We make automation parts and sell them from a catalogue to small machine builders, laboratories and technical schools. They need a ready motorized linear slide that carries a fixture, or a second axis, to and fro on a level machine frame. Today they build their own, and alignment takes them days. We expect to sell 1,000 a year.

The slide works indoors in dry, clean rooms. Its top must keep dropped screws off the drive, and someone will lean a hand on it. Grease and end-of-travel signals must be reachable with the slide closed. A limit signal at full speed and full load must stop the carriage before it touches anything. If that signal fails at continuous thrust, the slide must survive the stop.

Customers' frames have two rows of holes 85 mm apart: either clearance holes for M6 from below at 100 mm pitch, or M5 threads at 125 mm pitch reached only from above. Their fixtures have M5 holes on a 92 mm square, with two 4 mm pins midway between them. Their cabinets hold a 400 W, 220 V servo drive with 24 V inputs for two limits and home, each wired with an M8 three-pin cable.

| Target or limit | Value |
|---|---|
| Stroke | 450 mm |
| Payload, level | 47 kg, centred, centre of mass up to 100 mm above the table |
| Speed | 500 mm/s |
| Continuous thrust | 694 N |
| Repeatability | ±0.02 mm |
| Travel life at full load | 2,000 km |
| Length, width, height, motor included | 900 × 145 × 80 mm at most |
| Mass | 10 kg at most |
| Hand on top, mid length | 100 N, no lasting bend |
| Works cost with motor | 500 euros at most |

---

**Thrust and speed from one 400 W motor**

The drive in the customer's cabinet fixes the motor class: 400 W, 1.27 N m rated, 3.9 N m peak, 3,000 rpm. I need 694 N and 500 mm/s from it.

A toothed belt comes first to mind because it is cheap over 450 mm. With a pulley that moves 100 mm a turn, the motor gives only 2π × 1.27 / 0.1 = 80 N, so it needs a reducer of about 9:1, which adds cost and backlash. A ball screw needs no reducer. At 10 mm lead, 3,000 rpm is 500 mm/s. A screw of 87% efficiency would give 2π × 1.27 × 0.87 / 0.01 = 694 N, with nothing left for the friction of guides and bearings. So I buy one of 92% or better, which gives 2π × 1.27 × 0.92 / 0.01 = 734 N, with about 2,250 N at peak. A 5 mm lead would need 6,000 rpm, and a 20 mm lead would halve the thrust. So the lead is 10 mm.

The screw is 16 mm in diameter with 605 mm between its shoulders. With a root of about 13 mm, one end fixed and the other supported, its first whirling speed is about 6,700 rpm. With a free far end it would be about 1,500 rpm, below running speed, so the tail needs a bearing. I take a rolled screw instead of a ground one for the cost aim. The nut, rated 10.8 kN, lasts (10.8 / 0.734)³ million turns, or over 30,000 km.

**Fitting it under 80 mm**

A motor folded back beside a 104 mm body would make 164 mm, over the 145 mm limit, and one folded underneath breaks the height limit. The length limit is generous, so the motor stands in line.

One central guide under the nut would be simple. But with a bed seat at 19 mm, a 13 mm guide and a nut 40 mm over its flats, the screw rises to 52 mm and the table to 84 mm. A lower seat would help, but one narrow row of blocks would still take every sideways tilt. Two size 12 miniature rails, 60 mm apart, let the nut hang between them. The screw then lies 37 mm above the floor and the table at 69 mm.

Each rail carries two blocks, 60 mm apart. The payload, carriage, screw and rotor together act like 74 kg, so rated thrust accelerates them at 9.9 m/s². The payload's centre is about 145 mm above the balls, which gives 47 × 9.9 × 0.145 = 67 N m of pitch. That is 560 N a block, plus 115 N of weight. At 2.84 kN, taken as a 50 km rating, life is (2.84 / 0.675)³ × 50, or about 3,700 km. An emergency stop at peak thrust puts about 1,850 N on a block, still below that rating.

**The bed and what stands on it**

The bed is a 6063-T6 extrusion 688 mm long, with 4.5 mm side walls. It weighs about 2.8 kg. The same section in steel would weigh 8.1 kg and take the whole slide past 10 kg. At 1,000 a year a die is worth buying, and only the underside, seats, shoulders, ends and holes are machined. The near rail lies against a milled shoulder. The far one has 0.3 mm of room and is aligned from the first, because two shoulders would make the rails fight. The frame's M6 screws enter from below. M5 screws sit in counterbores in the same rows, and their key passes through the 7.5 mm between cover and wall.

The screw's thrust enters the bed at the motor end. Two 7001 angular contact bearings sit between spacers, closed by a lock nut, and a steel cap holds their outer rings. Their housing is also the motor bracket, milled from one block of 6061-T6. A separate bracket would add a joint between motor and screw. The housing's pilot and the motor's spigot meet in the same 50 mm bore of the motor plate, and a jaw coupling rated 7.5 N m takes the 3.9 N m peak. At the tail, a 6000 bearing floats in its bore. A screw 30 K warmer than the bed grows 605 × 0.0000115 × 30 = 0.2 mm toward the front plate, where its end has 2 mm of room.

The carriage is a sawn 6061-T6 extrusion, 112 mm long. Its two wings rise past a fixed cover and carry the fixture's holes. That leaves a 20 mm slot along each side. A sealing band would close the slots, but a dry room doesn't need it and the cost aim speaks against it. The cover is extruded too, with two ribs underneath. A 100 N hand at the middle of its 658 mm span gives 100 × 658 / 4 = 16.5 N m, and about 76 MPa. Without ribs it would be about 225 MPa, beyond yield.

**The last few millimetres of travel**

Slot photo sensors trip 0.5 mm beyond the stroke, and the bumpers stand 6 mm further on. At full speed the moving parts hold 9.2 J: 6.0 J in payload and carriage, the rest in screw and rotor. Peak thrust stops that in 9.2 / 2,250 = 4.1 mm, and 3 ms of delay adds 1.5 mm. The sum is 5.6 mm.

If the sensor fails, a pair of polyurethane bumpers takes those 9.2 J and the rated thrust over 7.5 mm, together 14.7 J, taken as 15. Metal meets metal only after 9 mm at the rear and 10 mm at the front, and the guide blocks are still on their rails then. The rear pair meets the carriage. The front pair meets the nut's flange, low enough to miss its screw heads.

The sensors could sit inside, but setting one would then mean opening the slide. I put them on a slotted rail outside the far wall, where a bent flag on the carriage passes through them. Each lead snaps into its own groove and ends in its own M8 socket at the motor end. No cable moves. The sensors conduct while lit, so a broken lead reads as a trip.

**Building and servicing it**

The motor-end dowels and the rails go down first, then the blocks, then the carriage on its own. The bearing housing is lowered onto its dowels. The screw slides in from the front through the carriage, and the lock nut is tightened from the motor's end with a deep socket. The tail housing follows over the screw's end, so its dowels are pressed in from above afterwards. The nut's flange is tightened next, at the motor end of the stroke, once the nut has found the screw's line in a bore with 0.2 mm of room a side. End plates, motor, cover and the sensor rail, built up on the bench, complete it.

Grease goes in through an angled nipple in the far slot. The motor comes off with four screws, and the cover lifts off after four more, once the fixture is off.

**Check against the brief**

- Stroke 450 mm: met, with 463 mm of free travel between the bumpers. Speed 500 mm/s: met, at the motor's full 3,000 rpm.
- Continuous thrust 694 N: to be tested. Drive and speed fix the torque and the lead, so the margin comes from the screw's 92% alone: 734 − 694 leaves 40 N for the friction of guides and bearings, which is still to be measured.
- Payload 47 kg: met by the guides' working above.
- Life 2,000 km: to be tested. Guides and nut reach it by the working above, but the angular bearings are still to be checked against their maker's rating. A steady 694 N acting 100 mm above the table would put 880 N on a block and cut the guides to about 1,700 km, so the buyer must say how high it acts.
- Repeatability ±0.02 mm: to be tested. A rolled screw with a single nut makes this the least certain target. The screw's order must first limit the nut's axial play, which it doesn't yet.
- Size: met, at 798 × 128.5 × 69 mm over screw heads and sockets.
- Mass: met, at an estimated 8.4 kg.
- Hand on top: met for lasting bend, at 76 MPa against a yield of about 170. With hinged ends the cover would sag about 6 mm, and the carriage deck is 3 mm below its ribs, so the same hand can press it onto the carriage. The fixture also sweeps close over the cover, with up to 2,250 N, so the slide may run only behind a guard on the customer's machine, whose switch stops the drive. Its manual must say so, and the buyer has still to agree to it. A hand then meets only a standing carriage, whose deck props the cover before a rib reaches the grease nipple.
- Limit stop before contact: to be tested with the customer's drive, as only 0.4 mm is left on paper. For a slower drive the bumpers must stand further out, on longer rails and a longer bed.
- Stop after a failed signal: to be tested. The bumpers' mean force is 14.7 / 0.0075 = 1,960 N, but the peak, and its load on guides and bearings, must be worked out first. A runaway at the screw's peak thrust brings about 26 J, more than the bumpers are sized for, and is left to the drive.
- Frame and fixture interfaces: met, with M6 threads at 100 mm and M5 counterbores at 125 mm in rows 85 mm apart, and M5 holes on a 92 mm square with two 4 mm pin holes between. The M5 frame screws' 8.5 mm heads don't pass the 7.5 mm beside the cover, so they are put in with the cover off.
- Cable interfaces: the three M8 sockets fit. Whether the customers' drives read this motor's encoder and take NPN signals is a question for the buyer.
- Dropped screws: missed. The ball screw and rails lie under the cover, but a small screw can still fall through the 7.5 mm gap at each side and lie where a guide block catches it. A brush strip fixed under each edge of the cover must close that gap and part for wings and tools. The carriage's wings pass only 1.5 mm beside the cover and its deck 7 mm below the cover's edge, so the strip's holder, and bristles that fold into that 1.5 mm, have still to be worked out. Their drag comes out of the 40 N left for friction, and whether a screw lying on them stays up when a wing comes by is to be tested. The model doesn't have the strips, and they hold up its release.
- Reach with the slide closed: met for the sensors and the nut's grease. The guide blocks have no nipples, so their rails must be greased with a brush through the slots.
- Cost: not costed, so the 500 euros stay open until parts and work are priced. The rolled screw, miniature guides, extrusions and lack of a sealing band and a reducer serve it; the screw's 92% may add to it, and brush strips would.

The motor has no brake, so the slide is for level use only. The slots let in dust, and would even with brush strips, so I claim no sealing class.

design.py (build123d, millimetres) builds the pieces and their assembly, and ends with product, the parts list, where each made piece names the folder of its shop programs. Its other words: bodies: what moves as one, the first standing still; joins: how the copies of a body hold; joints: a tree, each at 0 in the pose drawn; flexible: thin and springy; couples: gears, screws, belts and cables; cables: drawn only; order: each copy with the way it comes from, and how far; show: about six seconds of the product at work; stands: false if it is held, hung or bolted down; mounted: what a wall, door or bench holds; carries: the load of its use; yearly: how many are made in a year; spec: the ratings, loads, sizes and flows of such a product; drives: what moves each axis; tools: tool points with their payload; unit: two parts of one bought reducer or screw. Part 1 of 2:

FILE: design.py
"""Semi-enclosed ball screw linear module: 104 wide, 450 stroke, 400 W servo motor in line."""
import math

from build123d import *


# ---- the whole; x runs from the motor's flange to the front plate
LENGTH = 704
WIDTH = 104
AXIS_Z = 37  # screw and motor above the floor
SEAT_Z = 19  # rails and housings stand here
TRAVEL = (-15, 435)  # ends 6.5 short of the bumpers
LEAD = 10
LEAD_IN = 0.5

# ---- metric threads: pitch, tap drill, clearance hole, counterbore
PITCH = {2: 0.4, 3: 0.5, 4: 0.7, 5: 0.8, 6: 1}
TAP_DRILL = {2: 1.6, 3: 2.5, 4: 3.3, 5: 4.2, 6: 5}
CLEAR = {2: 2.2, 3: 3.4, 4: 4.5, 5: 5.5}
COUNTERBORE = {2: 4.4, 3: 6.4, 4: 8, 5: 9.5}
COUNTERSINK = 6.9  # ISO 10642 M3
HEAD_SINK = 0.09  # of its head below the face
RUN_ON = 2.5  # pitches of drilled hole under a blind thread
DOWEL_D, DOWEL_L = 4, 14  # ISO 2338
DOWEL_DEEP, DOWEL_FIT, DOWEL_SLOT = 6, 0.02, 5  # pressed into the base; a hole and a slot take them in each housing
DOWEL_ROOM = DOWEL_L - DOWEL_DEEP + 0.5
REAM_STOCK, REAM_RUN_ON, REAM_LEAD = 0.2, 0.6, 0.3

# ---- end plates
MOTOR_PLATE_T, FRONT_PLATE_T = 9, 7
PLATE_BOTTOM, PLATE_TOP, PLATE_R = 0.5, 67, 19
BEVEL_IN, BEVEL_Z = 2.5, 8.5  # along the lower edge of plates and base
END_SCREW_Y, END_SCREW_Z, END_SCREW_DEEP = 38, 16, 11
TAIL_SCREW_Y, TAIL_SCREW_Z = 17.5, 30.5
REAR_SCREW_Y, REAR_SCREW_Z, REAR_SCREW_SINK = 29.5, 47, 4.5

# ---- base
BASE_X = MOTOR_PLATE_T
BASE_L = LENGTH - MOTOR_PLATE_T - FRONT_PLATE_T
WALL_TOP, WALL_T, WALL_BEVEL = 42, 4.5, 1.7
CHANNEL_Y, FLOOR_Z, CHANNEL_R = 18, 5.5, 8
RIB_Y, RIB_TOP = 42, 21  # carries the rail's shoulder and the end screws
GUTTER_Z = 15
VOID_Y, VOID_Z, VOID_R = (22.5, 36.5), (4, 10), 2
FLOAT = 0.3  # room beside the far rail and its blocks
SIDE_HOLES, SIDE_HOLE_Z = (-293.5, -100, 100, 293.5), 20  # M3, from the middle
MOUNT_Y, MOUNT_PITCH, MOUNT_COUNT, MOUNT_DEEP = 42.5, 100, 7, 9  # M6 from below
BOLT_PITCH, BOLT_COUNT, BOLT_SEAT = 125, 6, 12  # in the same rows, for ISO 4762 M5 from above; a key passes beside the cover
MOUNT_PIN_D, MOUNT_PIN_SPAN, MOUNT_PIN_DEEP = 5, 500, 6

# ---- cover
COVER_W, COVER_T, COVER_R, COVER_GAP = 80, 3, 1.5, 0.3
CROWN_Y, CROWN_SLOPE = 36, 18  # its edges fall away with the plates' corners
BAND_W, BAND_STEP = 41, 0.5  # its sunk centre band
COVER_WALL, COVER_SKIRT = 2.5, 5
COVER_RIB_Y, COVER_RIB_W, COVER_RIB_H, RIB_SLOT_W = 26.5, 5, 6, 7  # two ribs bear a hand at mid span
COVER_SCREW_X, COVER_SCREW_Y, COVER_SCREW_DEEP = (16, 690), 16.5, 8

# ---- guide: two size 12 miniature profile rails with two blocks each
RAIL_Y, RAIL_X, RAIL_L = 30, 79, 580  # the blocks stay on them with the bumpers fully crushed
RAIL_W, RAIL_H, RAIL_WAIST, RAIL_PITCH, RAIL_HOLES, RAIL_SINK = 12, 8, 10, 25, 23, 4.5
BLOCK_W, BLOCK_L, BLOCK_STEEL, BLOCK_TOP, BLOCK_GAP = 27, 34.7, 21.7, 13, 3
BLOCK_HOLES, BLOCK_THREAD = (15, 20), 3.5
BLOCK_SPAN = 60

# ---- carriage; heights from the screw's axis
CARRIAGE_X, CARRIAGE_L, CARRIAGE_W = 158.5, 112, 105
WING_W, WING_TOP, WING_UNDER = 11, 32, 7.5
DECK, BODY_Y = 18, 46
BLOCK_SEAT = SEAT_Z + BLOCK_TOP - AXIS_Z
LIP, LIP_LEAD = 2.5, 0.8  # shoulder beside the blocks and its lead-in
BELLY_Y, BELLY, BELLY_R = 15.5, -17, 6
PASSAGE_D = 20
RELIEF_W, RELIEF_DEEP = 43, 10  # passes over the bearing cap and the housing's neck while the rear bumpers give
BLOCK_SCREW_SEAT = 12
TOOL_PITCH, TOOL_DEEP, TOOL_PIN_DEEP = 92, 10, 6  # four M5 on a square, two dowel holes between
FLANK_PITCH, FLANK_Z, FLANK_DEEP = 51, 15, 6  # two M4 for the sensor flag, on either side
FLAG_HOLES = (-FLANK_PITCH / 2, FLANK_PITCH / 2)
FLANK_HOLES = (*[(x, FLANK_Z, 4) for x in FLAG_HOLES], (0, 13.5, 3))  # x, z, thread
NUT_SCREW_DEEP = 11.5

# ---- ball screw 16 x 10 with a DIN 69051 flanged nut
SCREW_D, SHOULDER_X, THREAD_L = 16, 79, 605
JOURNAL_D, JOURNAL_L, LOCK_THREAD_L = 12, 29, 8
END_D, DRIVE_END_L, TAIL_END_L = 10, 10.5, 11
TAIL_PRESS = 0.01  # m5 in the 6000 bearing
CLIP_GROOVE_D, CLIP_GROOVE_W = 9.6, 1.1  # DIN 471
NUT_D, NUT_L, NUT_FLANGE_D, NUT_FLANGE_T, NUT_FLATS, NUT_PCD = 28, 57, 48, 10, 40, 38
NUT_HOLES, NUT_SCREWS = (0, 45, 135, 180, 225, 315), (0, 45, 135, 180)
NIPPLE_ANGLE, NIPPLE_SEAT, NIPPLE_DEEP = 22.5, 23, 7.5
NUT_PLAY = 0.4  # the nut finds the screw's line before its flange is tightened
NUT_X, NUT_BORE_L = CARRIAGE_X + CARRIAGE_L / 2, NUT_L - NUT_FLANGE_T + 1

# ---- fixed support: two 7001 angular contact bearings
BEARING_D, BEARING_W = 28, 8
SPACER_D, SPACER_L, SPACER_PLAY, SPACER_CHAMFER = 16, 3, 0.04, 0.2
BEARING_X = SHOULDER_X - SPACER_L - 2 * BEARING_W
LOCK_NUT_AF, LOCK_NUT_L = 19, 7
CAP_W, CAP_H, CAP_T, CAP_CORNER = 33, 35, 4, 4  # the guide blocks pass beside it
CAP_SPIGOT, CAP_BORE, CAP_RECESS = 2, 17, 0.5
CAP_SCREW_PITCH, CAP_SCREW_DEEP, CAP_GAP, CAP_PLAY = (24, 26), 7.5, 0.5, 0.1  # the gap outlasts the rings' width tolerance

# ---- bearing housing; x from its rear face, heights from the screw's axis
DROP = SEAT_Z - AXIS_Z
HOUSING_TOP = PLATE_TOP - COVER_T - AXIS_Z  # carries the cover
HOUSING_Y = 35
REAR_WALL, WINDOW_END, LUG_END = 14, 48, 57
HOUSING_L = BEARING_X + 2 * BEARING_W + CAP_SPIGOT - CAP_GAP - BASE_X
NECK_Y, NECK_TOP, WINDOW_Y, POCKET_R = 20.5, 19, 16.5, 5.5
FOOT_TOP, LUG_TOP, FOOT_T = -5, 8, 8
FOOT_Y, FOOT_SCREW_X, FOOT_PIN_X = 28, (22, 40), 31
PILOT_L, PILOT_PLAY, COUPLING_ROOM, ABUTMENT_D = 4, 0.04, 32, 24

# ---- tail housing with a 6000 bearing
TAIL_T, TAIL_Y, TAIL_R, TAIL_BEARING_D = 16, 23, 3.5, 26
TAIL_X = LENGTH - FRONT_PLATE_T - TAIL_T
TAIL_LIP, TAIL_LIP_D = 2, 18  # closes the bore toward the carriage, 1 clear of the outer ring
TAIL_FOOT_Y, TAIL_PIN_X, TAIL_FOOT_X, TAIL_PIN_MOUTH = 30.5, 4, 11.5, 5.6  # its dowels go in from above

# ---- bumpers of 95 Shore A; y and height from the screw's axis
# A pair takes 15 J in 7.5 of crush: 47 kg at 500 mm/s, rotor and screw, and the rated thrust.
# Metal meets metal after 9 at the rear and 10 at the front.
BUMPER_D, BUMPER_L = 14, 15
REAR_BUMPER = (28, 1)  # meets the carriage's rear face
FRONT_BUMPER = (14, -10.5)
BUMPER_FLOOR, BUMPER_BORE, BUMPER_DRAFT, BUMPER_SCREW_DEEP = 3, 6.2, 1, 6.5

# ---- servo motor, 60 flange: spigot 50, four M5 on a 70 circle, shaft 14 x 30 with a DIN 6885 key
MOTOR_W, MOTOR_L, MOTOR_FLANGE_T, ENCODER_L = 60, 92, 12, 14
MOTOR_FLAT, SPIGOT_D, SPIGOT_L, MOTOR_PCD = 39, 50, 3, 70
SHAFT_D, SHAFT_L = 14, 30
KEY_W, KEY_L, KEY_X, KEY_DEEP = 5, 16, 20.5, 3
ROTOR_D, ROTOR_Z = 30, (-66, -20)
POWER_PLUG_AT, POWER_PLUG_H, POWER_SCREWS = (-61, 4), 14, ((0, 13), (0, -13))  # along the motor, above its axis
ENCODER_PLUG_AT, ENCODER_PLUG_H, ENCODER_SCREWS = (-87, -8.5), 16, ((2.8, 8), (-2.8, -8))
POWER_INSERT, ENCODER_INSERT, INSERT_H = (12, 14), (5, 9), 4
PLUG_SCREW_SEAT, PLUG_SCREW_DEEP, GLAND_DROP = 12, 5, 27
PLUG_SEAM, SEAM_W, SEAM_DEEP = 5, 0.6, 0.4

# ---- jaw coupling 30 x 30
COUPLING_D, COUPLING_L, COUPLING_X, HUB_L = 30, 30, 19.5, 10
SPIDER_T, SPIDER_LEG, SPIDER_CORE = 8, 6, 15
CLAMP_R, CLAMP_SEAT = 10.5, 3

# ---- sensor rail, on the side holes of the far wall
TRACK_X, TRACK_L, TRACK_T, TRACK_Z = 15, 650, 6.5, (2.5, 34)
TRACK_WEB, TRACK_RECESS = 2, 6.6  # under and round its screws' heads
TRACK_FACE = WIDTH / 2 + TRACK_T
SLOT_Z, SLOT_W, SLOT_DEEP, SLOT_LIP = 29, 5.8, 5, 1.5  # T-slot for DIN 562 M3 nuts
SLOT_NUT_W, SLOT_NUT_T = 5.5, 1.8
GROOVE_Z, GROOVE_W, GROOVE_MOUTH, GROOVE_LIP, GROOVE_IN = (5, 9, 13), 2.8, 2.2, 0.6, 2  # a lead snaps into each

# ---- limit and home sensors, which slide in the T-slot, and their flag; heights from their screws
SENSOR_W, SENSOR_L, SENSOR_Z, SENSOR_SLOT, SENSOR_SLOT_DEEP = 13.4, 6.4, (-5, 13), 5, 8
SENSOR_TAB, SENSOR_TAB_H, SENSOR_TAB_T, SENSOR_HOLE_PITCH = 26, 7, 2, 19
SENSOR_Y = TRACK_FACE + SENSOR_W / 2
SENSOR_PLUG, SENSOR_PLUG_IN = (4, 8, 7), 4
SENSOR_PLUG_AT = (0, SENSOR_W / 2, SENSOR_Z[0] + SENSOR_PLUG_IN)
FLAG_L, FLAG_T, FLAG_R, FLAG_TAB, FLAG_STEP, FLAG_DROP = 62, 0.91, 1, 5.5, 7.5, 15.5
FLAG_OUT = SENSOR_Y - CARRIAGE_W / 2
TRIP, HOME = 0.5, 15  # the limits trip this far beyond the stroke, 6 before the bumpers; home trips at this travel
FLAG_REAR = CARRIAGE_X - FLAG_L / 2
# A trip stops 47 kg from 500 mm/s in 4.1 at peak thrust, and 3 ms of delay add 1.5.
SENSOR_X = (FLAG_REAR + TRAVEL[0] - TRIP, FLAG_REAR + HOME, FLAG_REAR + FLAG_L + TRAVEL[1] + TRIP)

# ---- their leads, each with a loop to spare and a socket of its own in a bracket at the motor end
LEAD_D, LEAD_R, LEAD_LOOP, LEAD_OUT_X = 2.5, 9, 28, 92
SOCKET_OUT, SOCKET_Z, SOCKET_PITCH = 10.5, 24, 15
SOCKET_THREAD, SOCKET_THREAD_PITCH, SOCKET_HOLE, SOCKET_NOSE, SOCKET_TAIL = 8, 1, 8.2, 11, 12
SOCKET_AF, SOCKET_NUT_T = 10, 2.5
BRACKET_L, BRACKET_T, BRACKET_BEND, BRACKET_R, BRACKET_SCREW_X = 37, 1.52, 1.6, 7, (19, 31)

SIDES = (-1, 1)
LOW = (Align.CENTER, Align.CENTER, Align.MIN)
HIGH = (Align.CENTER, Align.CENTER, Align.MAX)


def profile(corners):
    """A face through corners (u, v) or (u, v, radius)."""
    with BuildSketch() as face:
        Polygon(*[c[:2] for c in corners], align=None)
        for c in corners:
            if len(c) > 2:
                fillet(face.vertices().sort_by_distance((c[0], c[1], 0))[0], c[2])
    return face.sketch


def mirrored(far, near=None):
    """A whole section from its halves, each listed from the bottom up."""
    return [*far, *[(-c[0], *c[1:]) for c in reversed(near or far)]]


def rectangle(u0, u1, v0, v1, radius):
    return [(u0, v0, radius), (u1, v0, radius), (u1, v1, radius), (u0, v1, radius)]


def facing(point, way):
    """A place whose z points along way."""
    return Location(Plane(origin=point, z_dir=way))


def polar(diameter, angle):
    return diameter / 2 * math.cos(math.radians(angle)), diameter / 2 * math.sin(math.radians(angle))


def point_of(diameter):
    """Length of a 118 degree drill's point."""
    return diameter / 2 / math.tan(math.radians(59))


def turned(half):
    """A solid of revolution about z from its half section (r, z)."""
    with BuildPart() as solid:
        with BuildSketch(Plane.XZ):
            Polygon(*half, align=None)
        revolve(axis=Axis.Z)
    return solid.part


def tapped(thread, deep):
    """A blind tapped hole, down from z = 0, with the drilled hole under it."""
    r, core, end = thread / 2, TAP_DRILL[thread] / 2, deep + RUN_ON * PITCH[thread]
    return turned([(0, 0), (0, -end - point_of(2 * core)), (core, -end), (core, -deep), (r, -deep), (r, 0)])


def reamed(diameter, deep):
    """A blind H7 hole with a lead-in, down from z = 0."""
    r, core, end, lead = diameter / 2, (round(diameter) - REAM_STOCK) / 2, deep + REAM_RUN_ON, REAM_LEAD
    return turned([(0, 0), (0, -end - point_of(2 * core)), (core, -end), (core, -deep), (r, -deep), (r, -lead), (r + lead, 0)])


def bored(diameter, deep):
    """A flat-bottomed bore with a lead-in, down from z = 0."""
    r = diameter / 2
    return turned([(0, 0), (0, -deep), (r, -deep), (r, -LEAD_IN), (r + LEAD_IN, 0)])


def dowel_slot():
    """The second dowel's slot along x, with a lead-in, down from z = 0."""
    with BuildPart() as slot:
        for grow, deep, taper in ((0, DOWEL_ROOM, 0), (2 * REAM_LEAD, REAM_LEAD, 45)):
            with BuildSketch():
                SlotOverall(DOWEL_SLOT + grow, DOWEL_D + DOWEL_FIT + grow)
            extrude(amount=-deep, taper=taper)
    return slot.part


# ======== sections and hole patterns

def base_section(stock=0):
    """With stock: as extruded, before the underside, seats and shoulders are milled."""
    side, inner = WIDTH / 2, WIDTH / 2 - WALL_T

    def half(shoulder):
        return [(side - BEVEL_IN, -stock), (side - BEVEL_IN, PLATE_BOTTOM), (side, BEVEL_Z), (side, WALL_TOP - WALL_BEVEL, 1),
                (side - WALL_BEVEL, WALL_TOP, 1), (inner, WALL_TOP, 0.5), (inner, GUTTER_Z, 2), (RIB_Y, GUTTER_Z, 2), (RIB_Y, RIB_TOP, 1),
                (shoulder, RIB_TOP), (shoulder, SEAT_Z + stock), (CHANNEL_Y, SEAT_Z + stock), (CHANNEL_Y, FLOOR_Z, CHANNEL_R)]

    shoulder = RAIL_Y + RAIL_W / 2 - stock
    return mirrored(half(shoulder + (0 if stock else FLOAT)), half(shoulder))


BASE_VOIDS = [rectangle(*sorted(s * y for y in VOID_Y), *VOID_Z, VOID_R) for s in SIDES]
FAR_SHOULDER = RAIL_Y + RAIL_W / 2 + FLOAT

# in the product's frame
RAIL_SCREWS = [(RAIL_X + RAIL_L / 2 + (k - (RAIL_HOLES - 1) / 2) * RAIL_PITCH, s * RAIL_Y) for s in SIDES for k in range(RAIL_HOLES)]
FOOT_SCREWS = [(BASE_X + x, s * FOOT_Y) for s in SIDES for x in FOOT_SCREW_X] + [(TAIL_X + TAIL_FOOT_X, s * TAIL_FOOT_Y) for s in SIDES]
DOWELS = [(BASE_X + FOOT_PIN_X, s * FOOT_Y) for s in SIDES] + [(TAIL_X + TAIL_PIN_X, s * TAIL_FOOT_Y) for s in SIDES]
TRACK_SCREWS = [BASE_X + BASE_L / 2 + x for x in SIDE_HOLES]
BRACKET_SCREWS = [TRACK_X + x for x in BRACKET_SCREW_X]
SENSOR_SCREWS = [x + s * SENSOR_HOLE_PITCH / 2 for x in SENSOR_X for s in SIDES]
END_SCREWS = [(s * END_SCREW_Y, END_SCREW_Z) for s in SIDES]
TAIL_SCREWS = [(s * TAIL_SCREW_Y, TAIL_SCREW_Z) for s in SIDES]
REAR_SCREWS = [(s * REAR_SCREW_Y, REAR_SCREW_Z) for s in SIDES]
COVER_SCREWS = [(x, s * COVER_SCREW_Y) for x in COVER_SCREW_X for s in SIDES]

# in the pieces' own frames
MOUNT_HOLES = [(BASE_L / 2 + (k - (MOUNT_COUNT - 1) / 2) * MOUNT_PITCH, s * MOUNT_Y) for s in SIDES for k in range(MOUNT_COUNT)]
BOLT_HOLES = [(BASE_L / 2 + (k - (BOLT_COUNT - 1) / 2) * BOLT_PITCH, s * MOUNT_Y) for s in SIDES for k in range(BOLT_COUNT)]
MOUNT_PINS = [(BASE_L / 2 + s * MOUNT_PIN_SPAN / 2, -MOUNT_Y) for s in SIDES]
BLOCKS = [(i * BLOCK_SPAN / 2, s * RAIL_Y) for s in SIDES for i in SIDES]
BLOCK_SCREWS = [(x + i * BLOCK_HOLES[0] / 2, y + j * BLOCK_HOLES[1] / 2) for x, y in BLOCKS for i in SIDES for j in SIDES]
TOOL_HOLES = [(i * TOOL_PITCH / 2, s * TOOL_PITCH / 2) for s in SIDES for i in SIDES]
TOOL_PINS = [(0, s * TOOL_PITCH / 2) for s in SIDES]
REAR_BUMPERS, FRONT_BUMPERS = ([(s * y, z) for s in SIDES] for y, z in (REAR_BUMPER, FRONT_BUMPER))
SOCKETS = [k * SOCKET_PITCH for k in (-1, 0, 1)]
NUT_BOLTS = [polar(NUT_PCD, a) for a in NUT_SCREWS]
MOTOR_BOLTS = [polar(MOTOR_PCD, a) for a in (45, 135, 225, 315)]
CAP_BOLTS = [(i * CAP_SCREW_PITCH[0] / 2, j * CAP_SCREW_PITCH[1] / 2) for i, j in ((1, 1), (-1, 1), (-1, -1), (1, -1))]

PLATE_OUTLINE = mirrored([(WIDTH / 2 - BEVEL_IN, PLATE_BOTTOM), (WIDTH / 2, BEVEL_Z), (WIDTH / 2, PLATE_TOP, PLATE_R)])
COVER_L = BASE_L - 2 * COVER_GAP
COVER_SECTION = mirrored([
    (COVER_RIB_Y - COVER_RIB_W / 2, -COVER_T, 0.5), *[(COVER_RIB_Y + s * COVER_RIB_W / 2, -COVER_T - COVER_RIB_H, 1) for s in SIDES],
    (COVER_RIB_Y + COVER_RIB_W / 2, BAND_STEP - COVER_WALL, 1), (COVER_W / 2 - COVER_WALL, BAND_STEP - COVER_WALL, COVER_WALL),
    (COVER_W / 2 - COVER_WALL, -COVER_SKIRT, 0.4), (COVER_W / 2, -COVER_SKIRT, 0.4),
    (COVER_W / 2, BAND_STEP - (COVER_W / 2 - CROWN_Y) * math.tan(math.radians(CROWN_SLOPE)), COVER_R), (CROWN_Y, BAND_STEP, PLATE_R),
    (BAND_W / 2 + BAND_STEP, BAND_STEP), (BAND_W / 2, 0)])
TAIL_OUTLINE = mirrored([(HOUSING_Y, DROP), (HOUSING_Y, DROP + FOOT_T), (TAIL_Y, DROP + FOOT_T, TAIL_R), (TAIL_Y, HOUSING_TOP, TAIL_R)])


def carriage_section(stock=0):
    """With stock: as extruded, before the block seats, shoulders and wing tops are milled."""
    side, seat = CARRIAGE_W / 2, BLOCK_SEAT - stock

    def half(shoulder):
        lip, lead = BLOCK_SEAT - LIP, LIP_LEAD + stock
        return [(BELLY_Y, BELLY, BELLY_R), (BELLY_Y, seat), (shoulder, seat), (shoulder, lip + lead), (shoulder + lead, lip), (BODY_Y, lip, 0.5),
                (BODY_Y, WING_UNDER, 0.5), (side, WING_UNDER, 0.5), (side, WING_TOP + stock), (side - WING_W, WING_TOP + stock), (side - WING_W, DECK, 0.5)]

    shoulder = RAIL_Y + BLOCK_W / 2 - stock
    return mirrored(half(shoulder + (0 if stock else FLOAT)), half(shoulder))


def track_section():
    """The sensor rail from the wall outward: three grooves for the leads, the recess for its screws, the T-slot."""
    def hollow(z, half):
        """A hollow in the outer face from its upper half: (depth, height above z, radius)."""
        return [(TRACK_T - deep, z + s * high, *r) for s in SIDES for deep, high, *r in half[::-s]]

    mouth, r = GROOVE_MOUTH / 2, GROOVE_W / 2
    groove = [(0, mouth, 0.25), (GROOVE_LIP, mouth), (GROOVE_LIP + r - mouth, r), (GROOVE_IN + r, r, r - 0.1)]
    recess = [(0, TRACK_RECESS / 2, 0.4), (TRACK_T - TRACK_WEB, TRACK_RECESS / 2, 0.4)]
    slot = [(0, CLEAR[3] / 2, 0.4), (SLOT_LIP, CLEAR[3] / 2), (SLOT_LIP, SLOT_W / 2, 0.15), (SLOT_DEEP, SLOT_W / 2, 0.4)]
    return [(0, TRACK_Z[0], 0.4), (TRACK_T, TRACK_Z[0], 0.4), *[c for z in GROOVE_Z for c in hollow(z, groove)],
            *hollow(SIDE_HOLE_Z, recess), *hollow(SLOT_Z, slot), (TRACK_T, TRACK_Z[1], 1), (0, TRACK_Z[1], 0.4)]


# ======== made pieces

def make_base():
    with BuildPart() as base:
        with BuildSketch(Plane.YZ):
            add(profile(base_section()))
            for void in BASE_VOIDS:
                add(profile(void), mode=Mode.SUBTRACT)
        extrude(amount=BASE_L)
        for thread, places in ((3, RAIL_SCREWS), (4, FOOT_SCREWS)):  # tapped through into the voids
            with Locations(*[(x - BASE_X, y, SEAT_Z) for x, y in places]):
                Cylinder(thread / 2, SEAT_Z - VOID_Z[1] + 1, align=HIGH, mode=Mode.SUBTRACT)
        with Locations(*[(x - BASE_X, y, SEAT_Z) for x, y in DOWELS]):
            add(reamed(DOWEL_D - DOWEL_FIT, DOWEL_DEEP), mode=Mode.SUBTRACT)
        with Locations(*[facing((BASE_L / 2 + x, s * WIDTH / 2, SIDE_HOLE_Z), (0, s, 0)) for s in SIDES for x in SIDE_HOLES]):
            Cylinder(3 / 2, WALL_T + 1, align=HIGH, mode=Mode.SUBTRACT)
        with Locations(*[facing((x, y, z), (way, 0, 0)) for x, way in ((0, -1), (BASE_L, 1)) for y, z in END_SCREWS]):
            add(tapped(4, END_SCREW_DEEP), mode=Mode.SUBTRACT)
        with Locations(*[facing((x, y, 0), (0, 0, -1)) for x, y in MOUNT_HOLES]):
            add(tapped(6, MOUNT_DEEP), mode=Mode.SUBTRACT)
        with Locations(*[(x, y, RIB_TOP) for x, y in BOLT_HOLES]):
            CounterBoreHole(CLEAR[5] / 2, COUNTERBORE[5] / 2, RIB_TOP - BOLT_SEAT, depth=RIB_TOP)
        with Locations(*[facing((x, y, 0), (0, 0, -1)) for x, y in MOUNT_PINS]):
            add(reamed(MOUNT_PIN_D, MOUNT_PIN_DEEP), mode=Mode.SUBTRACT)
    return base.part


def make_cover():
    with BuildPart() as cover:
        with BuildSketch(Plane.YZ):
            add(profile(COVER_SECTION))
        extrude(amount=COVER_L)
        with Locations(*[(x - BASE_X - COVER_GAP, y) for x, y in COVER_SCREWS]):
            CounterSinkHole(CLEAR[3] / 2, COUNTERSINK / 2, counter_sink_angle=90)
    return cover.part


def make_front_plate():
    with BuildPart() as plate:
        with BuildSketch():
            add(profile(PLATE_OUTLINE))
            with Locations(*END_SCREWS, *TAIL_SCREWS):
                Circle(CLEAR[4] / 2, mode=Mode.SUBTRACT)
        extrude(amount=FRONT_PLATE_T)
    return plate.part


def make_motor_plate():
    """The motor's face is z = 0."""
    with BuildPart() as plate:
        with BuildSketch():
            add(profile(PLATE_OUTLINE))
            with Locations((0, AXIS_Z)):  # H7, for the motor's spigot and the housing's pilot
                Circle(SPIGOT_D / 2, mode=Mode.SUBTRACT)
        extrude(amount=MOTOR_PLATE_T)
        chamfer([e for e in plate.edges().filter_by(GeomType.CIRCLE) if math.isclose(e.radius, SPIGOT_D / 2)], LEAD_IN)
        with Locations(*[(y, AXIS_Z + z) for y, z in MOTOR_BOLTS]):
            Hole(5 / 2)
        with Locations(*END_SCREWS):
            Hole(CLEAR[4] / 2)
        with Locations(*[facing((y, z, 0), (0, 0, -1)) for y, z in REAR_SCREWS]):
            CounterBoreHole(CLEAR[4] / 2, COUNTERBORE[4] / 2, REAR_SCREW_SINK)
    return plate.part


def make_carriage():
    front = CARRIAGE_L / 2
    with BuildPart() as carriage:
        with BuildSketch(Plane.YZ):
            add(profile(carriage_section()))
            Circle(PASSAGE_D / 2, mode=Mode.SUBTRACT)
        extrude(amount=front, both=True)
        with Locations((-front, 0, 0)):
            Box(2 * RELIEF_DEEP, RELIEF_W, 2 * WING_TOP, mode=Mode.SUBTRACT)
        with Locations(facing((front, 0, 0), (1, 0, 0))):  # for the DIN 69051 nut
            add(bored(NUT_D + NUT_PLAY, NUT_BORE_L), mode=Mode.SUBTRACT)
        with Locations(*[facing((front, y, z), (1, 0, 0)) for y, z in NUT_BOLTS]):
            add(tapped(5, NUT_SCREW_DEEP), mode=Mode.SUBTRACT)
        with Locations(*[(x, y, WING_TOP) for x, y in BLOCK_SCREWS]):  # the outer ones scallop the wings
            CounterBoreHole(CLEAR[3] / 2, COUNTERBORE[3] / 2, WING_TOP - BLOCK_SCREW_SEAT, depth=WING_TOP - BLOCK_SEAT)
        with Locations(*[(x, y, WING_TOP) for x, y in TOOL_HOLES]):
            add(tapped(5, TOOL_DEEP), mode=Mode.SUBTRACT)
        with Locations(*[(x, y, WING_TOP) for x, y in TOOL_PINS]):
            add(reamed(DOWEL_D, TOOL_PIN_DEEP), mode=Mode.SUBTRACT)
        for x, z, thread in FLANK_HOLES:
            with Locations(*[facing((x, s * CARRIAGE_W / 2, z), (0, s, 0)) for s in SIDES]):
                add(tapped(thread, FLANK_DEEP), mode=Mode.SUBTRACT)
    return carriage.part


def make_bearing_housing():
    """Motor bracket and fixed bearing housing in one piece."""
    out = HOUSING_Y + 2 * POCKET_R
    with BuildPart() as housing:
        with BuildSketch(Plane.YZ):  # whole block
            Polygon(*mirrored([(HOUSING_Y, DROP), (HOUSING_Y, HOUSING_TOP)]), align=None)
        extrude(amount=HOUSING_L)
        with Locations((REAR_WALL, 0, NECK_TOP)):
            Box(HOUSING_L, 2 * out, HOUSING_TOP, align=(Align.MIN, Align.CENTER, Align.MIN), mode=Mode.SUBTRACT)
        with Locations(*[(0, s * COVER_RIB_Y, NECK_TOP) for s in SIDES]):  # slots for the cover's ribs
            Box(REAR_WALL, RIB_SLOT_W, HOUSING_TOP, align=(Align.MIN, Align.CENTER, Align.MIN), mode=Mode.SUBTRACT)
        for end, floor in ((HOUSING_L + 2 * POCKET_R, LUG_TOP), (WINDOW_END, FOOT_TOP)):  # steps beside the neck
            with BuildSketch(Plane.XY.offset(floor)):
                for s in SIDES:
                    add(profile(rectangle(REAR_WALL, end, *sorted((s * NECK_Y, s * out)), POCKET_R)))
            extrude(amount=NECK_TOP - floor, mode=Mode.SUBTRACT)
        with BuildSketch(Plane.YZ.offset(LUG_END)):  # seats of the bumpers
            with Locations(*[(s * (NECK_Y + out) / 2, 0) for s in SIDES]):
                Rectangle(out - NECK_Y, 2 * HOUSING_TOP)
        extrude(amount=HOUSING_L, mode=Mode.SUBTRACT)
        with BuildSketch():  # window over the coupling and the lock nut
            add(profile(rectangle(REAR_WALL, WINDOW_END, -WINDOW_Y, WINDOW_Y, POCKET_R)))
        extrude(amount=HOUSING_TOP, both=True, mode=Mode.SUBTRACT)
        with BuildPart() as pilot:  # centres the motor plate
            with Locations(facing((0, 0, 0), (-1, 0, 0))):
                Cylinder((SPIGOT_D - PILOT_PLAY) / 2, PILOT_L, align=LOW)
            chamfer(pilot.faces().sort_by(Axis.X)[0].edges(), LEAD_IN)
            split(bisect_by=Plane.XY.offset(DROP))
        with Locations(facing((-PILOT_L, 0, 0), (-1, 0, 0))):
            Cylinder(COUPLING_ROOM / 2, PILOT_L + REAR_WALL + POCKET_R, align=HIGH, mode=Mode.SUBTRACT)
        with Locations(facing((HOUSING_L, 0, 0), (1, 0, 0))):  # H7, for the bearings
            add(bored(BEARING_D, HOUSING_L + BASE_X - BEARING_X), mode=Mode.SUBTRACT)
            Cylinder(ABUTMENT_D / 2, HOUSING_L - WINDOW_END + POCKET_R, align=HIGH, mode=Mode.SUBTRACT)
        with Locations(*[facing((HOUSING_L, y, z), (1, 0, 0)) for y, z in CAP_BOLTS]):
            add(tapped(3, CAP_SCREW_DEEP), mode=Mode.SUBTRACT)
        with Locations(*[facing((LUG_END, y, z), (1, 0, 0)) for y, z in REAR_BUMPERS]):
            Cylinder(3 / 2, LUG_END - WINDOW_END + 1, align=HIGH, mode=Mode.SUBTRACT)
        with Locations(*[facing((0, y, z - AXIS_Z), (-1, 0, 0)) for y, z in REAR_SCREWS]):
            Cylinder(4 / 2, REAR_WALL + 1, align=HIGH, mode=Mode.SUBTRACT)
        with Locations(*[(COVER_SCREW_X[0] - BASE_X, s * COVER_SCREW_Y, HOUSING_TOP) for s in SIDES]):
            add(tapped(3, COVER_SCREW_DEEP), mode=Mode.SUBTRACT)
        with Locations(*[(x, s * FOOT_Y, FOOT_TOP) for x in FOOT_SCREW_X for s in SIDES]):
            CounterBoreHole(CLEAR[4] / 2, COUNTERBORE[4] / 2, FOOT_TOP - DROP - FOOT_T)
        with Locations(facing((FOOT_PIN_X, -FOOT_Y, DROP), (0, 0, -1))):
            add(reamed(DOWEL_D + DOWEL_FIT, DOWEL_ROOM), mode=Mode.SUBTRACT)
        with Locations(Plane(origin=(FOOT_PIN_X, FOOT_Y, DROP), x_dir=(0, 1, 0), z_dir=(0, 0, -1))):
            add(dowel_slot(), mode=Mode.SUBTRACT)
    return housing.part


def make_tail_housing():
    """The face toward the carriage is z = 0; the bearing goes in from the other."""
    with BuildPart() as tail:
        with BuildSketch():
            add(profile(TAIL_OUTLINE))
            Circle(TAIL_LIP_D / 2, mode=Mode.SUBTRACT)
        extrude(amount=TAIL_T)
        chamfer(tail.edges().filter_by(GeomType.CIRCLE).group_by(SortBy.RADIUS)[-1].sort_by(Axis.Z)[0], LEAD_IN)
        with Locations((0, 0, TAIL_T)):  # H7; the outer ring floats in it
            add(bored(TAIL_BEARING_D, TAIL_T - TAIL_LIP), mode=Mode.SUBTRACT)
        with Locations(*[(y, z - AXIS_Z, TAIL_T) for y, z in TAIL_SCREWS]):
            add(tapped(4, END_SCREW_DEEP), mode=Mode.SUBTRACT)
        with Locations(*[facing((y, z, 0), (0, 0, -1)) for y, z in FRONT_BUMPERS]):
            add(tapped(3, BUMPER_SCREW_DEEP), mode=Mode.SUBTRACT)
        with Locations(*[facing((s * COVER_SCREW_Y, HOUSING_TOP, COVER_SCREW_X[1] - TAIL_X), (0, 1, 0)) for s in SIDES]):
            add(tapped(3, COVER_SCREW_DEEP), mode=Mode.SUBTRACT)
        with Locations(*[facing((s * TAIL_FOOT_Y, DROP, TAIL_FOOT_X), (0, -1, 0)) for s in SIDES]):
            Hole(CLEAR[4] / 2)
        with Locations(facing((-TAIL_FOOT_Y, DROP, TAIL_PIN_X), (0, -1, 0))):
            add(reamed(DOWEL_D + DOWEL_FIT, DOWEL_ROOM), mode=Mode.SUBTRACT)
        with Locations(Plane(origin=(TAIL_FOOT_Y, DROP, TAIL_PIN_X), x_dir=(1, 0, 0), z_dir=(0, -1, 0))):
            add(dowel_slot(), mode=Mode.SUBTRACT)
        with Locations(*[facing((s * TAIL_FOOT_Y, DROP + FOOT_T, TAIL_PIN_X), (0, -1, 0)) for s in SIDES]):  # lead-in from above
            Cone(TAIL_PIN_MOUTH / 2, 0, TAIL_PIN_MOUTH / 2, align=LOW, mode=Mode.SUBTRACT)
    return tail.part


def make_bearing_cap():
    """Its spigot bears on the outer rings at z = 0."""
    with BuildPart() as cap:
        Cylinder((BEARING_D - CAP_PLAY) / 2, CAP_SPIGOT, align=LOW)
        chamfer(cap.edges().sort_by(Axis.Z)[0], 0.3)
        with BuildSketch(Plane.XY.offset(CAP_SPIGOT)):
            RectangleRounded(CAP_W, CAP_H, CAP_CORNER)
        extrude(amount=CAP_T)
        Hole(CAP_BORE / 2)
        Cylinder(ABUTMENT_D / 2, CAP_RECESS, align=LOW, mode=Mode.SUBTRACT)  # clears the inner ring
        with Locations(*[(x, y, CAP_SPIGOT + CAP_T) for x, y in CAP_BOLTS]):
            CounterSinkHole(CLEAR[3] / 2, COUNTERSINK / 2, counter_sink_angle=90)
    return cap.part


def make_bearing_spacer():
    with BuildPart() as spacer:
        Cylinder(SPACER_D / 2, SPACER_L, align=LOW)
        Hole((JOURNAL_D + SPACER_PLAY) / 2)
        chamfer(spacer.edges().filter_by(GeomType.CIRCLE), SPACER_CHAMFER)
    return spacer.part


def make_bumper():
    lean = math.tan(math.radians(BUMPER_DRAFT))
    with BuildPart() as bumper:
        Cone(BUMPER_D / 2, BUMPER_D / 2 - lean * BUMPER_L, BUMPER_L, align=LOW)
        fillet(bumper.edges().sort_by(Axis.Z)[-1], 0.5)
        with Locations((0, 0, BUMPER_FLOOR)):
            Cone(BUMPER_BORE / 2, BUMPER_BORE / 2 + lean * BUMPER_L, BUMPER_L, align=LOW, mode=Mode.SUBTRACT)
        Cone(CLEAR[3] / 2, CLEAR[3] / 2 + lean * BUMPER_L, BUMPER_L, align=LOW, mode=Mode.SUBTRACT)
    return bumper.part


def make_sensor_flag():
    """Its tab lies on the carriage's flank at y = 0; the blade steps out and hangs down."""
    inner, outer, top = FLAG_OUT - FLAG_T / 2, FLAG_OUT + FLAG_T / 2, FLAG_T - FLAG_STEP
    with BuildPart() as flag:
        with BuildSketch(Plane.YZ):
            add(profile([(0, FLAG_TAB), (0, -FLAG_STEP, FLAG_R + FLAG_T), (inner, -FLAG_STEP, FLAG_R), (inner, -FLAG_DROP),
                         (outer, -FLAG_DROP), (outer, top, FLAG_R + FLAG_T), (FLAG_T, top, FLAG_R), (FLAG_T, FLAG_TAB)]))
        extrude(amount=FLAG_L / 2, both=True)
        corners = flag.edges().filter_by(Axis.Y).group_by(Axis.Z)
        fillet(corners[0] + corners[-1], FLAG_R)
        with Locations(*[facing((x, 0, 0), (0, -1, 0)) for x in FLAG_HOLES]):
            Hole(CLEAR[4] / 2)
    return flag.part


def make_sensor_rail():
    """Its back lies on the wall at y = 0."""
    with BuildPart() as track:
        with BuildSketch(Plane.YZ):
            add(profile(track_section()))
        extrude(amount=TRACK_L)
        with Locations(*[facing((x - TRACK_X, 0, SIDE_HOLE_Z), (0, -1, 0)) for x in TRACK_SCREWS]):
            Hole(CLEAR[3] / 2)
    return track.part


def make_socket_bracket():
    """Its leg lies on the sensor rail at y = 0; the sockets look to the rear from x = 0."""
    out = SOCKET_OUT + BRACKET_R
    with BuildPart() as bracket:
        with BuildSketch():
            add(profile([(0, 0, BRACKET_BEND + BRACKET_T), (BRACKET_L, 0), (BRACKET_L, BRACKET_T), (BRACKET_T, BRACKET_T, BRACKET_BEND), (BRACKET_T, out), (0, out)]))
        extrude(amount=SOCKET_PITCH + BRACKET_R, both=True)
        fillet(bracket.edges().filter_by(Axis.X).group_by(Axis.Y)[-1] + bracket.edges().filter_by(Axis.Y).group_by(Axis.X)[-1], BRACKET_R)
        with Locations(*[facing((x, 0, SLOT_Z - SOCKET_Z), (0, -1, 0)) for x in BRACKET_SCREW_X]):
            Hole(CLEAR[3] / 2)
        with Locations(*[facing((0, SOCKET_OUT, z), (-1, 0, 0)) for z in SOCKETS]):
            Hole(SOCKET_HOLE / 2)
    return bracket.part


# ======== bought pieces

def rail_section(play=0):
    w, waist, h = RAIL_W / 2 + play, RAIL_WAIST / 2 + play, RAIL_H
    return profile(mirrored([(w, -play), (w, 0.45 * h), (waist, 0.58 * h), (waist, 0.68 * h), (w, 0.8 * h), (w, 0.95 * h + play), (w - 0.05 * h, h + play)]))


def make_rail():
    with BuildPart() as rail:
        with BuildSketch(Plane.YZ):
            add(rail_section())
        extrude(amount=RAIL_L / 2, both=True)
        with Locations((0, 0, RAIL_H)):
            with GridLocations(RAIL_PITCH, 0, RAIL_HOLES, 1):
                CounterBoreHole(3.5 / 2, 6 / 2, RAIL_SINK)
    return rail.part


def make_guide_block():
    with BuildPart() as block:
        with Locations((0, 0, BLOCK_GAP)):
            Box(BLOCK_STEEL, BLOCK_W, BLOCK_TOP - BLOCK_GAP, align=LOW)
            chamfer(block.edges().filter_by(Axis.X).group_by(Axis.Z)[-1], 0.3)
            Box(BLOCK_L, BLOCK_W - 0.8, BLOCK_TOP - BLOCK_GAP - 0.5, align=LOW)  # ball returns and wipers
        with BuildSketch(Plane.YZ):
            add(rail_section(0.15))
        extrude(amount=BLOCK_L, both=True, mode=Mode.SUBTRACT)
        with Locations((0, 0, BLOCK_TOP)):
            with GridLocations(*BLOCK_HOLES, 2, 2):
                Cylinder(3 / 2, BLOCK_THREAD, align=HIGH, mode=Mode.SUBTRACT)
    return block.part


def make_ball_screw():
    """The shoulder of the fixed journal is z = 0."""
    with BuildPart() as screw:
        Cylinder(SCREW_D / 2, THREAD_L, align=LOW)  # the ball thread, at its major diameter
        chamfer(screw.edges().filter_by(GeomType.CIRCLE), LEAD_IN)
        Cylinder(JOURNAL_D / 2, JOURNAL_L, align=HIGH)
        chamfer(screw.edges().sort_by(Axis.Z)[0], LEAD_IN)
        with Locations((0, 0, -JOURNAL_L)):
            Cylinder(END_D / 2, DRIVE_END_L, align=HIGH)
        with Locations((0, 0, THREAD_L)):
            Cylinder((END_D + TAIL_PRESS) / 2, TAIL_END_L, align=LOW)
        ends = screw.edges().filter_by(GeomType.CIRCLE).sort_by(Axis.Z)
        chamfer([ends[0], ends[-1]], LEAD_IN)
        for z, root, width in ((THREAD_L + BEARING_W, CLIP_GROOVE_D, CLIP_GROOVE_W), (LOCK_THREAD_L - JOURNAL_L, JOURNAL_D - 1.4, 1.5)):
            with BuildSketch(Plane.XY.offset(z)):  # circlip groove; run-out of the lock nut's thread
                Circle(SCREW_D / 2)
                Circle(root / 2, mode=Mode.SUBTRACT)
            extrude(amount=width, mode=Mode.SUBTRACT)
    return screw.part


NIPPLE_PLACE = Location(Plane(origin=(*polar(2 * NIPPLE_SEAT, NIPPLE_ANGLE), NUT_FLANGE_T / 2), x_dir=(0, 0, 1), z_dir=(*polar(2, NIPPLE_ANGLE), 0)))


def make_ball_nut():
    """The flange seats at z = 0."""
    with BuildPart() as nut:
        with BuildSketch():
            Circle(NUT_FLANGE_D / 2)
            Rectangle(NUT_FLANGE_D, NUT_FLATS, mode=Mode.INTERSECT)
            with Locations(*[polar(NUT_PCD, a) for a in NUT_HOLES]):
                Circle(CLEAR[5] / 2, mode=Mode.SUBTRACT)
        extrude(amount=NUT_FLANGE_T)
        Cylinder(NUT_D / 2 - 0.01, NUT_L - NUT_FLANGE_T, align=HIGH)  # g6
        chamfer(nut.edges().sort_by(Axis.Z)[0], 0.8)
        Hole(SCREW_D / 2)
        with Locations((0, 0, NUT_FLANGE_T), (0, 0, NUT_FLANGE_T - NUT_L)):  # seats of the wipers
            Cylinder(11, 2, mode=Mode.SUBTRACT)
        with Locations(NIPPLE_PLACE):
            Cylinder(5.5, 3, align=LOW, mode=Mode.SUBTRACT)
            Cylinder(6 / 2, NIPPLE_DEEP, align=HIGH, mode=Mode.SUBTRACT)
            Cylinder(3 / 2, NIPPLE_SEAT, align=HIGH, mode=Mode.SUBTRACT)
    return nut.part


def make_grease_nipple():
    """DIN 71412 B, M6: its head leans 45 degrees to the front, so a grease gun in the far slot clears the carriage."""
    with BuildPart() as nipple:
        add(turned([(0, -5.5), (2.4, -5.5), (3, -4.9), (3, 0), (0, 0)]))
        with BuildSketch():
            RegularPolygon(9 / 2, 6, major_radius=False, rotation=30)
        extrude(amount=11)
        with Locations(facing((0, 0, 8), (1, 0, 1))):
            add(turned([(0, 0), (3, 0), (3, 5.5), (2.45, 6.9), (2.45, 8.3), (3.25, 9.3), (3.25, 10.4), (1.6, 13), (0, 13)]))
        with Locations((0, 0, 8)):
            Cylinder(1.25, 14, align=HIGH, mode=Mode.SUBTRACT)
    return nipple.part


def make_inner_ring(bore, outside):
    with BuildPart() as ring:
        Cylinder(outside / 2, BEARING_W, align=LOW)
        Hole(bore / 2)
        chamfer(ring.edges().filter_by(GeomType.CIRCLE).group_by(SortBy.RADIUS)[0], 0.3)
    return ring.part


def make_outer_ring(bore, outside):
    with BuildPart() as ring:
        Cylinder(outside / 2, BEARING_W, align=LOW)  # one solid with the balls and the seals
        chamfer(ring.edges().filter_by(GeomType.CIRCLE), 0.3)
        Hole(bore / 2)
        with Locations((0, 0, 0), (0, 0, BEARING_W)):
            Cylinder(outside / 2 - 2.2, 0.8, mode=Mode.SUBTRACT)
    return ring.part


def make_circlip():
    """DIN 471, 10 x 1."""
    inner, lug = CLIP_GROOVE_D / 2, 3.3
    with BuildPart() as clip:
        with BuildSketch():
            with Locations((0, 0.36)):
                Circle(inner + 1.44)
            Rectangle(8.4, inner + lug, align=(Align.CENTER, Align.MAX))
            Circle(inner + lug, mode=Mode.INTERSECT)
            Circle(inner, mode=Mode.SUBTRACT)
            Rectangle(2.4, 2 * (inner + lug), align=(Align.CENTER, Align.MAX), mode=Mode.SUBTRACT)
            with Locations((-2.7, -6), (2.7, -6)):
                Circle(0.75, mode=Mode.SUBTRACT)
        extrude(amount=1)
    return clip.part


def make_lock_nut():
    """M12 x 1, with a set screw in one flat."""
    with BuildPart() as nut:
        with BuildSketch():
            RegularPolygon(LOCK_NUT_AF / 2, 6, major_radius=False)
        extrude(amount=LOCK_NUT_L - 1)
        Cylinder(SPACER_D / 2 + 0.5, LOCK_NUT_L, align=LOW)
        Hole(JOURNAL_D / 2)
        with Locations(facing((0, 0, (LOCK_NUT_L - 1) / 2), (0, 1, 0))):
            Cylinder(3 / 2, LOCK_NUT_AF, align=LOW, mode=Mode.SUBTRACT)
    return nut.part


def make_coupling_hub(bore, keyed):
    with BuildPart() as hub:
        Cylinder(COUPLING_D / 2, HUB_L, align=LOW)
        chamfer(hub.edges().sort_by(Axis.Z)[0], LEAD_IN)
        with BuildSketch(Plane.XY.offset(HUB_L)):  # two jaws
            with PolarLocations(math.sqrt(2) * SPIDER_LEG / 2, 2, start_angle=45, rotate=True):
                Rectangle(COUPLING_D, COUPLING_D, rotation=-45, align=(Align.MIN, Align.MIN))
            Circle(COUPLING_D / 2, mode=Mode.INTERSECT)
            Circle(SPIDER_CORE / 2 + 0.2, mode=Mode.SUBTRACT)
        extrude(amount=(COUPLING_L - 2 * HUB_L + SPIDER_T) / 2)
        with Locations(facing((0, 0, 0), (0, 0, -1))):
            add(bored(bore, COUPLING_L), mode=Mode.SUBTRACT)
        Box(COUPLING_D, 1, HUB_L, align=(Align.MIN, Align.CENTER, Align.MIN), mode=Mode.SUBTRACT)  # slit
        if keyed:
            Box(bore / 2 + 2.3, KEY_W, COUPLING_L, align=(Align.MAX, Align.CENTER, Align.MIN), mode=Mode.SUBTRACT)
        with Locations(facing((CLAMP_R, 0, HUB_L / 2), (0, 1, 0))):
            Cylinder(3 / 2, COUPLING_D, align=HIGH, mode=Mode.SUBTRACT)
            Cylinder(CLEAR[3] / 2, COUPLING_D, align=LOW, mode=Mode.SUBTRACT)
            with Locations((0, 0, CLAMP_SEAT)):
                Cylinder(6 / 2, COUPLING_D, align=LOW, mode=Mode.SUBTRACT)
    return hub.part


def make_coupling_spider():
    with BuildPart() as spider:
        with BuildSketch():
            Rectangle(COUPLING_D, SPIDER_LEG)
            Rectangle(SPIDER_LEG, COUPLING_D)
            Circle(COUPLING_D / 2 - 0.2, mode=Mode.INTERSECT)
            Circle(SPIDER_CORE / 2)
            Circle(4, mode=Mode.SUBTRACT)
        extrude(amount=SPIDER_T)
    return spider.part


def motor_section():
    """Square, with the corners relieved for the flange screws."""
    side, flat = MOTOR_W / 2, MOTOR_FLAT / 2
    quarter = [(side, flat, 1.5), (flat, flat, 5), (flat, side, 1.5)]
    return profile(mirrored([(u, -v, r) for u, v, r in reversed(quarter)] + quarter))


def plug_place(at):
    """On the motor's near side, in the motor's frame; x runs toward the shaft, y up."""
    return Location(Plane(origin=(-MOTOR_W / 2, at[1], at[0]), x_dir=(0, 0, 1), z_dir=(-1, 0, 0)))

def make_motor_case():
    """The flange's face is z = 0."""
    with BuildPart() as case:
        with BuildSketch():
            RectangleRounded(MOTOR_W, MOTOR_W, 3)
            with Locations(*MOTOR_BOLTS):
                Circle(CLEAR[5] / 2, mode=Mode.SUBTRACT)
        extrude(amount=-MOTOR_FLANGE_T)
        with BuildSketch(Plane.XY.offset(-MOTOR_FLANGE_T)):
            add(motor_section())
        extrude(amount=MOTOR_FLANGE_T + ENCODER_L - MOTOR_L)
        chamfer(case.faces().sort_by(Axis.Z)[0].edges(), 0.4)
        Cylinder(SPIGOT_D / 2 - 0.01, SPIGOT_L, align=LOW)  # h7
        chamfer(case.edges().sort_by(Axis.Z)[-1], LEAD_IN)
        with Locations((0, 0, sum(ROTOR_Z) / 2)):  # the stator's bore
            Cylinder(ROTOR_D / 2 + 0.5, ROTOR_Z[1] - ROTOR_Z[0] + 0.2, mode=Mode.SUBTRACT)
        Hole(SHAFT_D / 2 + 0.03)
        with Locations(plug_place(POWER_PLUG_AT)):  # power socket
            Box(*POWER_INSERT, INSERT_H, align=LOW)
            with Locations(*POWER_SCREWS):
                Cylinder(2 / 2, PLUG_SCREW_DEEP, align=HIGH, mode=Mode.SUBTRACT)
    return case.part


def make_motor_encoder():
    with BuildPart() as encoder:
        with BuildSketch(Plane.XY.offset(-MOTOR_L)):
            add(motor_section())
        extrude(amount=ENCODER_L)
        chamfer(encoder.edges().group_by(Axis.Z)[0] + encoder.edges().group_by(Axis.Z)[-1], 0.4)
        with Locations((0, 0, 2.5 - MOTOR_L)):  # room of the code disc
            Cylinder(18, ENCODER_L, align=LOW, mode=Mode.SUBTRACT)
        with Locations((0, 0, -MOTOR_L)):  # the cover's screws in their recesses
            with Locations(*[polar(62, a) for a in (65, 155, 245, 335)]):
                Cylinder(3, 4, align=LOW, mode=Mode.SUBTRACT)
            with Locations(*[(*polar(61, a), 4) for a in (65, 155, 245, 335)]):
                Cylinder(2, 2, align=HIGH)
        with Locations(*[(*polar(65, a), ENCODER_L - MOTOR_L) for a in (32, 122, 212, 302)]):  # the end bell's screws, in notches at the seam
            Cylinder(3.5, 3, align=HIGH, mode=Mode.SUBTRACT)
            Cylinder(2.1, 3, align=HIGH)
        with Locations(plug_place(ENCODER_PLUG_AT)):  # encoder socket
            Box(*ENCODER_INSERT, INSERT_H, align=LOW)
            with Locations(*ENCODER_SCREWS):
                Cylinder(2 / 2, PLUG_SCREW_DEEP, align=HIGH, mode=Mode.SUBTRACT)
    return encoder.part


def make_motor_rotor():
    disc = ENCODER_L / 2 - MOTOR_L
    with BuildPart() as rotor:
        with Locations((0, 0, disc)):
            Cylinder(SHAFT_D / 2, SHAFT_L - disc, align=LOW)
            chamfer(rotor.edges().sort_by(Axis.Z)[-1], LEAD_IN)
            Cylinder(15, 1, align=LOW)  # code disc
        with Locations((0, 0, sum(ROTOR_Z) / 2)):  # magnets
            Cylinder(ROTOR_D / 2, ROTOR_Z[1] - ROTOR_Z[0])
        with BuildSketch(Plane(origin=(KEY_DEEP - SHAFT_D / 2, 0, KEY_X), x_dir=(0, 0, 1), z_dir=(-1, 0, 0))):
            SlotOverall(KEY_L, KEY_W)
        extrude(amount=KEY_W, mode=Mode.SUBTRACT)
    return rotor.part


def make_key():
    with BuildPart() as key:
        with BuildSketch():
            SlotOverall(KEY_L, KEY_W)
        extrude(amount=KEY_W)
    return key.part


def make_plug(outline, height, screws, insert, gland_at, gland_d, gland_l):
    """A flat motor plug, its seat at z = 0, with a cable gland that points forward and down."""
    way = (*polar(2, -GLAND_DROP), 0)
    gland = Plane(origin=gland_at, x_dir=(0, 0, 1), z_dir=way)
    with BuildPart() as plug:
        with BuildSketch():
            add(profile(outline))
        extrude(amount=height)
        chamfer(plug.faces().sort_by(Axis.Z)[-1].edges(), 0.5)
        with BuildSketch(Plane.XY.offset(PLUG_SEAM)):  # seam between base and hood
            add(profile(outline))
            add(offset(profile(outline), -SEAM_DEEP, mode=Mode.PRIVATE), mode=Mode.SUBTRACT)
        extrude(amount=SEAM_W, mode=Mode.SUBTRACT)
        with BuildSketch(gland.offset(-3)):
            Circle(gland_d / 2 - 0.3)
        extrude(amount=gland_l)
        for start, length in ((gland_l - 10 - SEAM_W, 6), (gland_l - 4, 3)):  # the gland's body and its nut
            with BuildSketch(gland.offset(start)):
                RegularPolygon(gland_d / 2, 6, major_radius=False, rotation=30)
            extrude(amount=length)
        with Locations(gland.offset(gland_l)):
            Cylinder(gland_d / 2 - 0.5, 1, align=HIGH)
            Cylinder(gland_d / 2 - 2, gland_l, align=HIGH, mode=Mode.SUBTRACT)
        Box(insert[0] + 0.4, insert[1] + 0.4, INSERT_H + 0.5, align=LOW, mode=Mode.SUBTRACT)
        with Locations(*[(x, y, height) for x, y in screws]):
            CounterBoreHole(CLEAR[2] / 2, COUNTERBORE[2] / 2 + 0.5, height - PLUG_SCREW_SEAT)
    return plug.part


def make_power_plug():
    outline = mirrored([(6, -15.3, 1.5), (6, -11, 1), (11.3, -10, 1.5), (11.3, 10, 1.5), (6, 11, 1), (6, 15.3, 1.5)])
    return make_plug(outline, POWER_PLUG_H, POWER_SCREWS, POWER_INSERT, (10, -3, 7.5), 11, 14.5)


def make_encoder_plug():
    return make_plug(rectangle(-5, 5, -10.3, 10.3, 1), ENCODER_PLUG_H, ENCODER_SCREWS, ENCODER_INSERT, (4, -2.5, 9.5), 10, 13)


def make_sensor():
    """T-shaped slot photo sensor; its tab lies on the rail at y = 0, and its socket looks down."""
    flat = (Align.CENTER, Align.MIN, Align.MIN)
    with BuildPart() as sensor:
        with Locations((0, 0, SENSOR_Z[0])):
            Box(SENSOR_L, SENSOR_W, SENSOR_Z[1] - SENSOR_Z[0], align=flat)
        with Locations((0, SENSOR_W / 2, SENSOR_Z[1])):
            Box(SENSOR_L, SENSOR_SLOT, SENSOR_SLOT_DEEP, align=HIGH, mode=Mode.SUBTRACT)
        chamfer(sensor.edges().filter_by(Axis.X).group_by(Axis.Z)[-1], 0.6)
        with BuildSketch(Plane.XZ):
            SlotOverall(SENSOR_TAB, SENSOR_TAB_H)
            with GridLocations(SENSOR_HOLE_PITCH, 0, 2, 1):
                Circle(CLEAR[3] / 2, mode=Mode.SUBTRACT)
        extrude(amount=-SENSOR_TAB_T)
        with Locations(SENSOR_PLUG_AT):
            add(make_sensor_plug(), mode=Mode.SUBTRACT)
    return sensor.part


def make_sensor_plug():
    """Its nose is at the origin; two bevels key it."""
    with BuildPart() as plug:
        Box(*SENSOR_PLUG, align=HIGH)
        chamfer(plug.edges().filter_by(Axis.Z).group_by(Axis.X)[-1], 0.8)
    return plug.part


def make_slot_nut():
    """DIN 562, M3."""
    with BuildPart() as nut:
        Box(SLOT_NUT_W, SLOT_NUT_W, SLOT_NUT_T, align=LOW)
        Hole(3 / 2)
    return nut.part


def make_sensor_socket():
    """IEC 61076-2-104: M8, A coded, three pins, moulded onto its lead; the flange seats at z = 0."""
    with BuildPart() as socket:
        with BuildSketch():
            RegularPolygon(SOCKET_AF / 2, 6, major_radius=False)
        extrude(amount=-3)
        add(turned([(0, 0), (4.5, 0), (4.5, -7), (2.5, -SOCKET_TAIL), (0, -SOCKET_TAIL)]))  # sleeve that grips the lead
        Cylinder(SOCKET_THREAD / 2, SOCKET_NOSE, align=LOW)
        chamfer(socket.edges().sort_by(Axis.Z)[-1], LEAD_IN)
        with BuildSketch(Plane.XY.offset(SOCKET_NOSE)):
            Circle(5.6 / 2)
            with Locations(*[polar(3.4, a) for a in (0, 90, 180)]):
                Circle(0.5, mode=Mode.SUBTRACT)
        extrude(amount=-7, mode=Mode.SUBTRACT)
    return socket.part


def make_socket_nut():
    with BuildPart() as nut:
        with BuildSketch():
            RegularPolygon(SOCKET_AF / 2, 6, major_radius=False)
            Circle(SOCKET_THREAD / 2, mode=Mode.SUBTRACT)
        extrude(amount=SOCKET_NUT_T)
    return nut.part


def make_screw(thread, length, head):
    """head: "cap" ISO 4762, "button" ISO 7380, "flat" ISO 10642, "set" ISO 4026."""
    r, tip = thread / 2, 0.12 * thread
    if head == "cap":
        big, top, key = {2: 3.8, 3: 5.5, 4: 7, 5: 8.5}[thread] / 2, thread, {2: 1.5, 3: 2.5, 4: 3, 5: 4}[thread]
        half = [(r, 0), (big, 0), (big, 0.9 * top), (big - 0.1 * top, top)]
    elif head == "button":
        big, top, key = 0.95 * thread, 0.55 * thread, {3: 2, 4: 2.5}[thread]
        half = [(r, 0), (big, 0), (big, 0.15 * top)]
    elif head == "flat":
        big, top, key = 1.12 * thread, 0, 2
        half = [(r, r - big), (big, 0)]
    else:
        top, key, half = 0, 1.5, [(r, 0)]
    with BuildPart() as screw:
        with BuildSketch(Plane.XZ):
            with BuildLine():
                Polyline((0, top), (0, -length), (r - tip, -length), (r, tip - length), *half)
                if head == "button":
                    RadiusArc(half[-1], (0.65 * key, top), -1.1 * thread)
                Line((0.65 * key, top) if head == "button" else half[-1], (0, top))
            make_face()
        revolve(axis=Axis.Z)
        with BuildSketch(Plane.XY.offset(top)):
            RegularPolygon(key / 2, 6, major_radius=False)
        extrude(amount=-0.45 * thread, mode=Mode.SUBTRACT)
    return screw.part


def make_dowel():
    with BuildPart() as dowel:
        Cylinder(DOWEL_D / 2, DOWEL_L, align=LOW)
        chamfer(dowel.edges().filter_by(GeomType.CIRCLE), 0.4)
    return dowel.part


# ======== places

UP, DOWN, FRONT, REAR = (0, 0, 1), (0, 0, -1), (1, 0, 0), (-1, 0, 0)
NEAR, FAR = (0, -1, 0), (0, 1, 0)


def along(x, y=0, z=AXIS_Z):
    """A place whose z points to the front, with its y up."""
    return Pos(x, y, z) * Location(Plane.YZ)
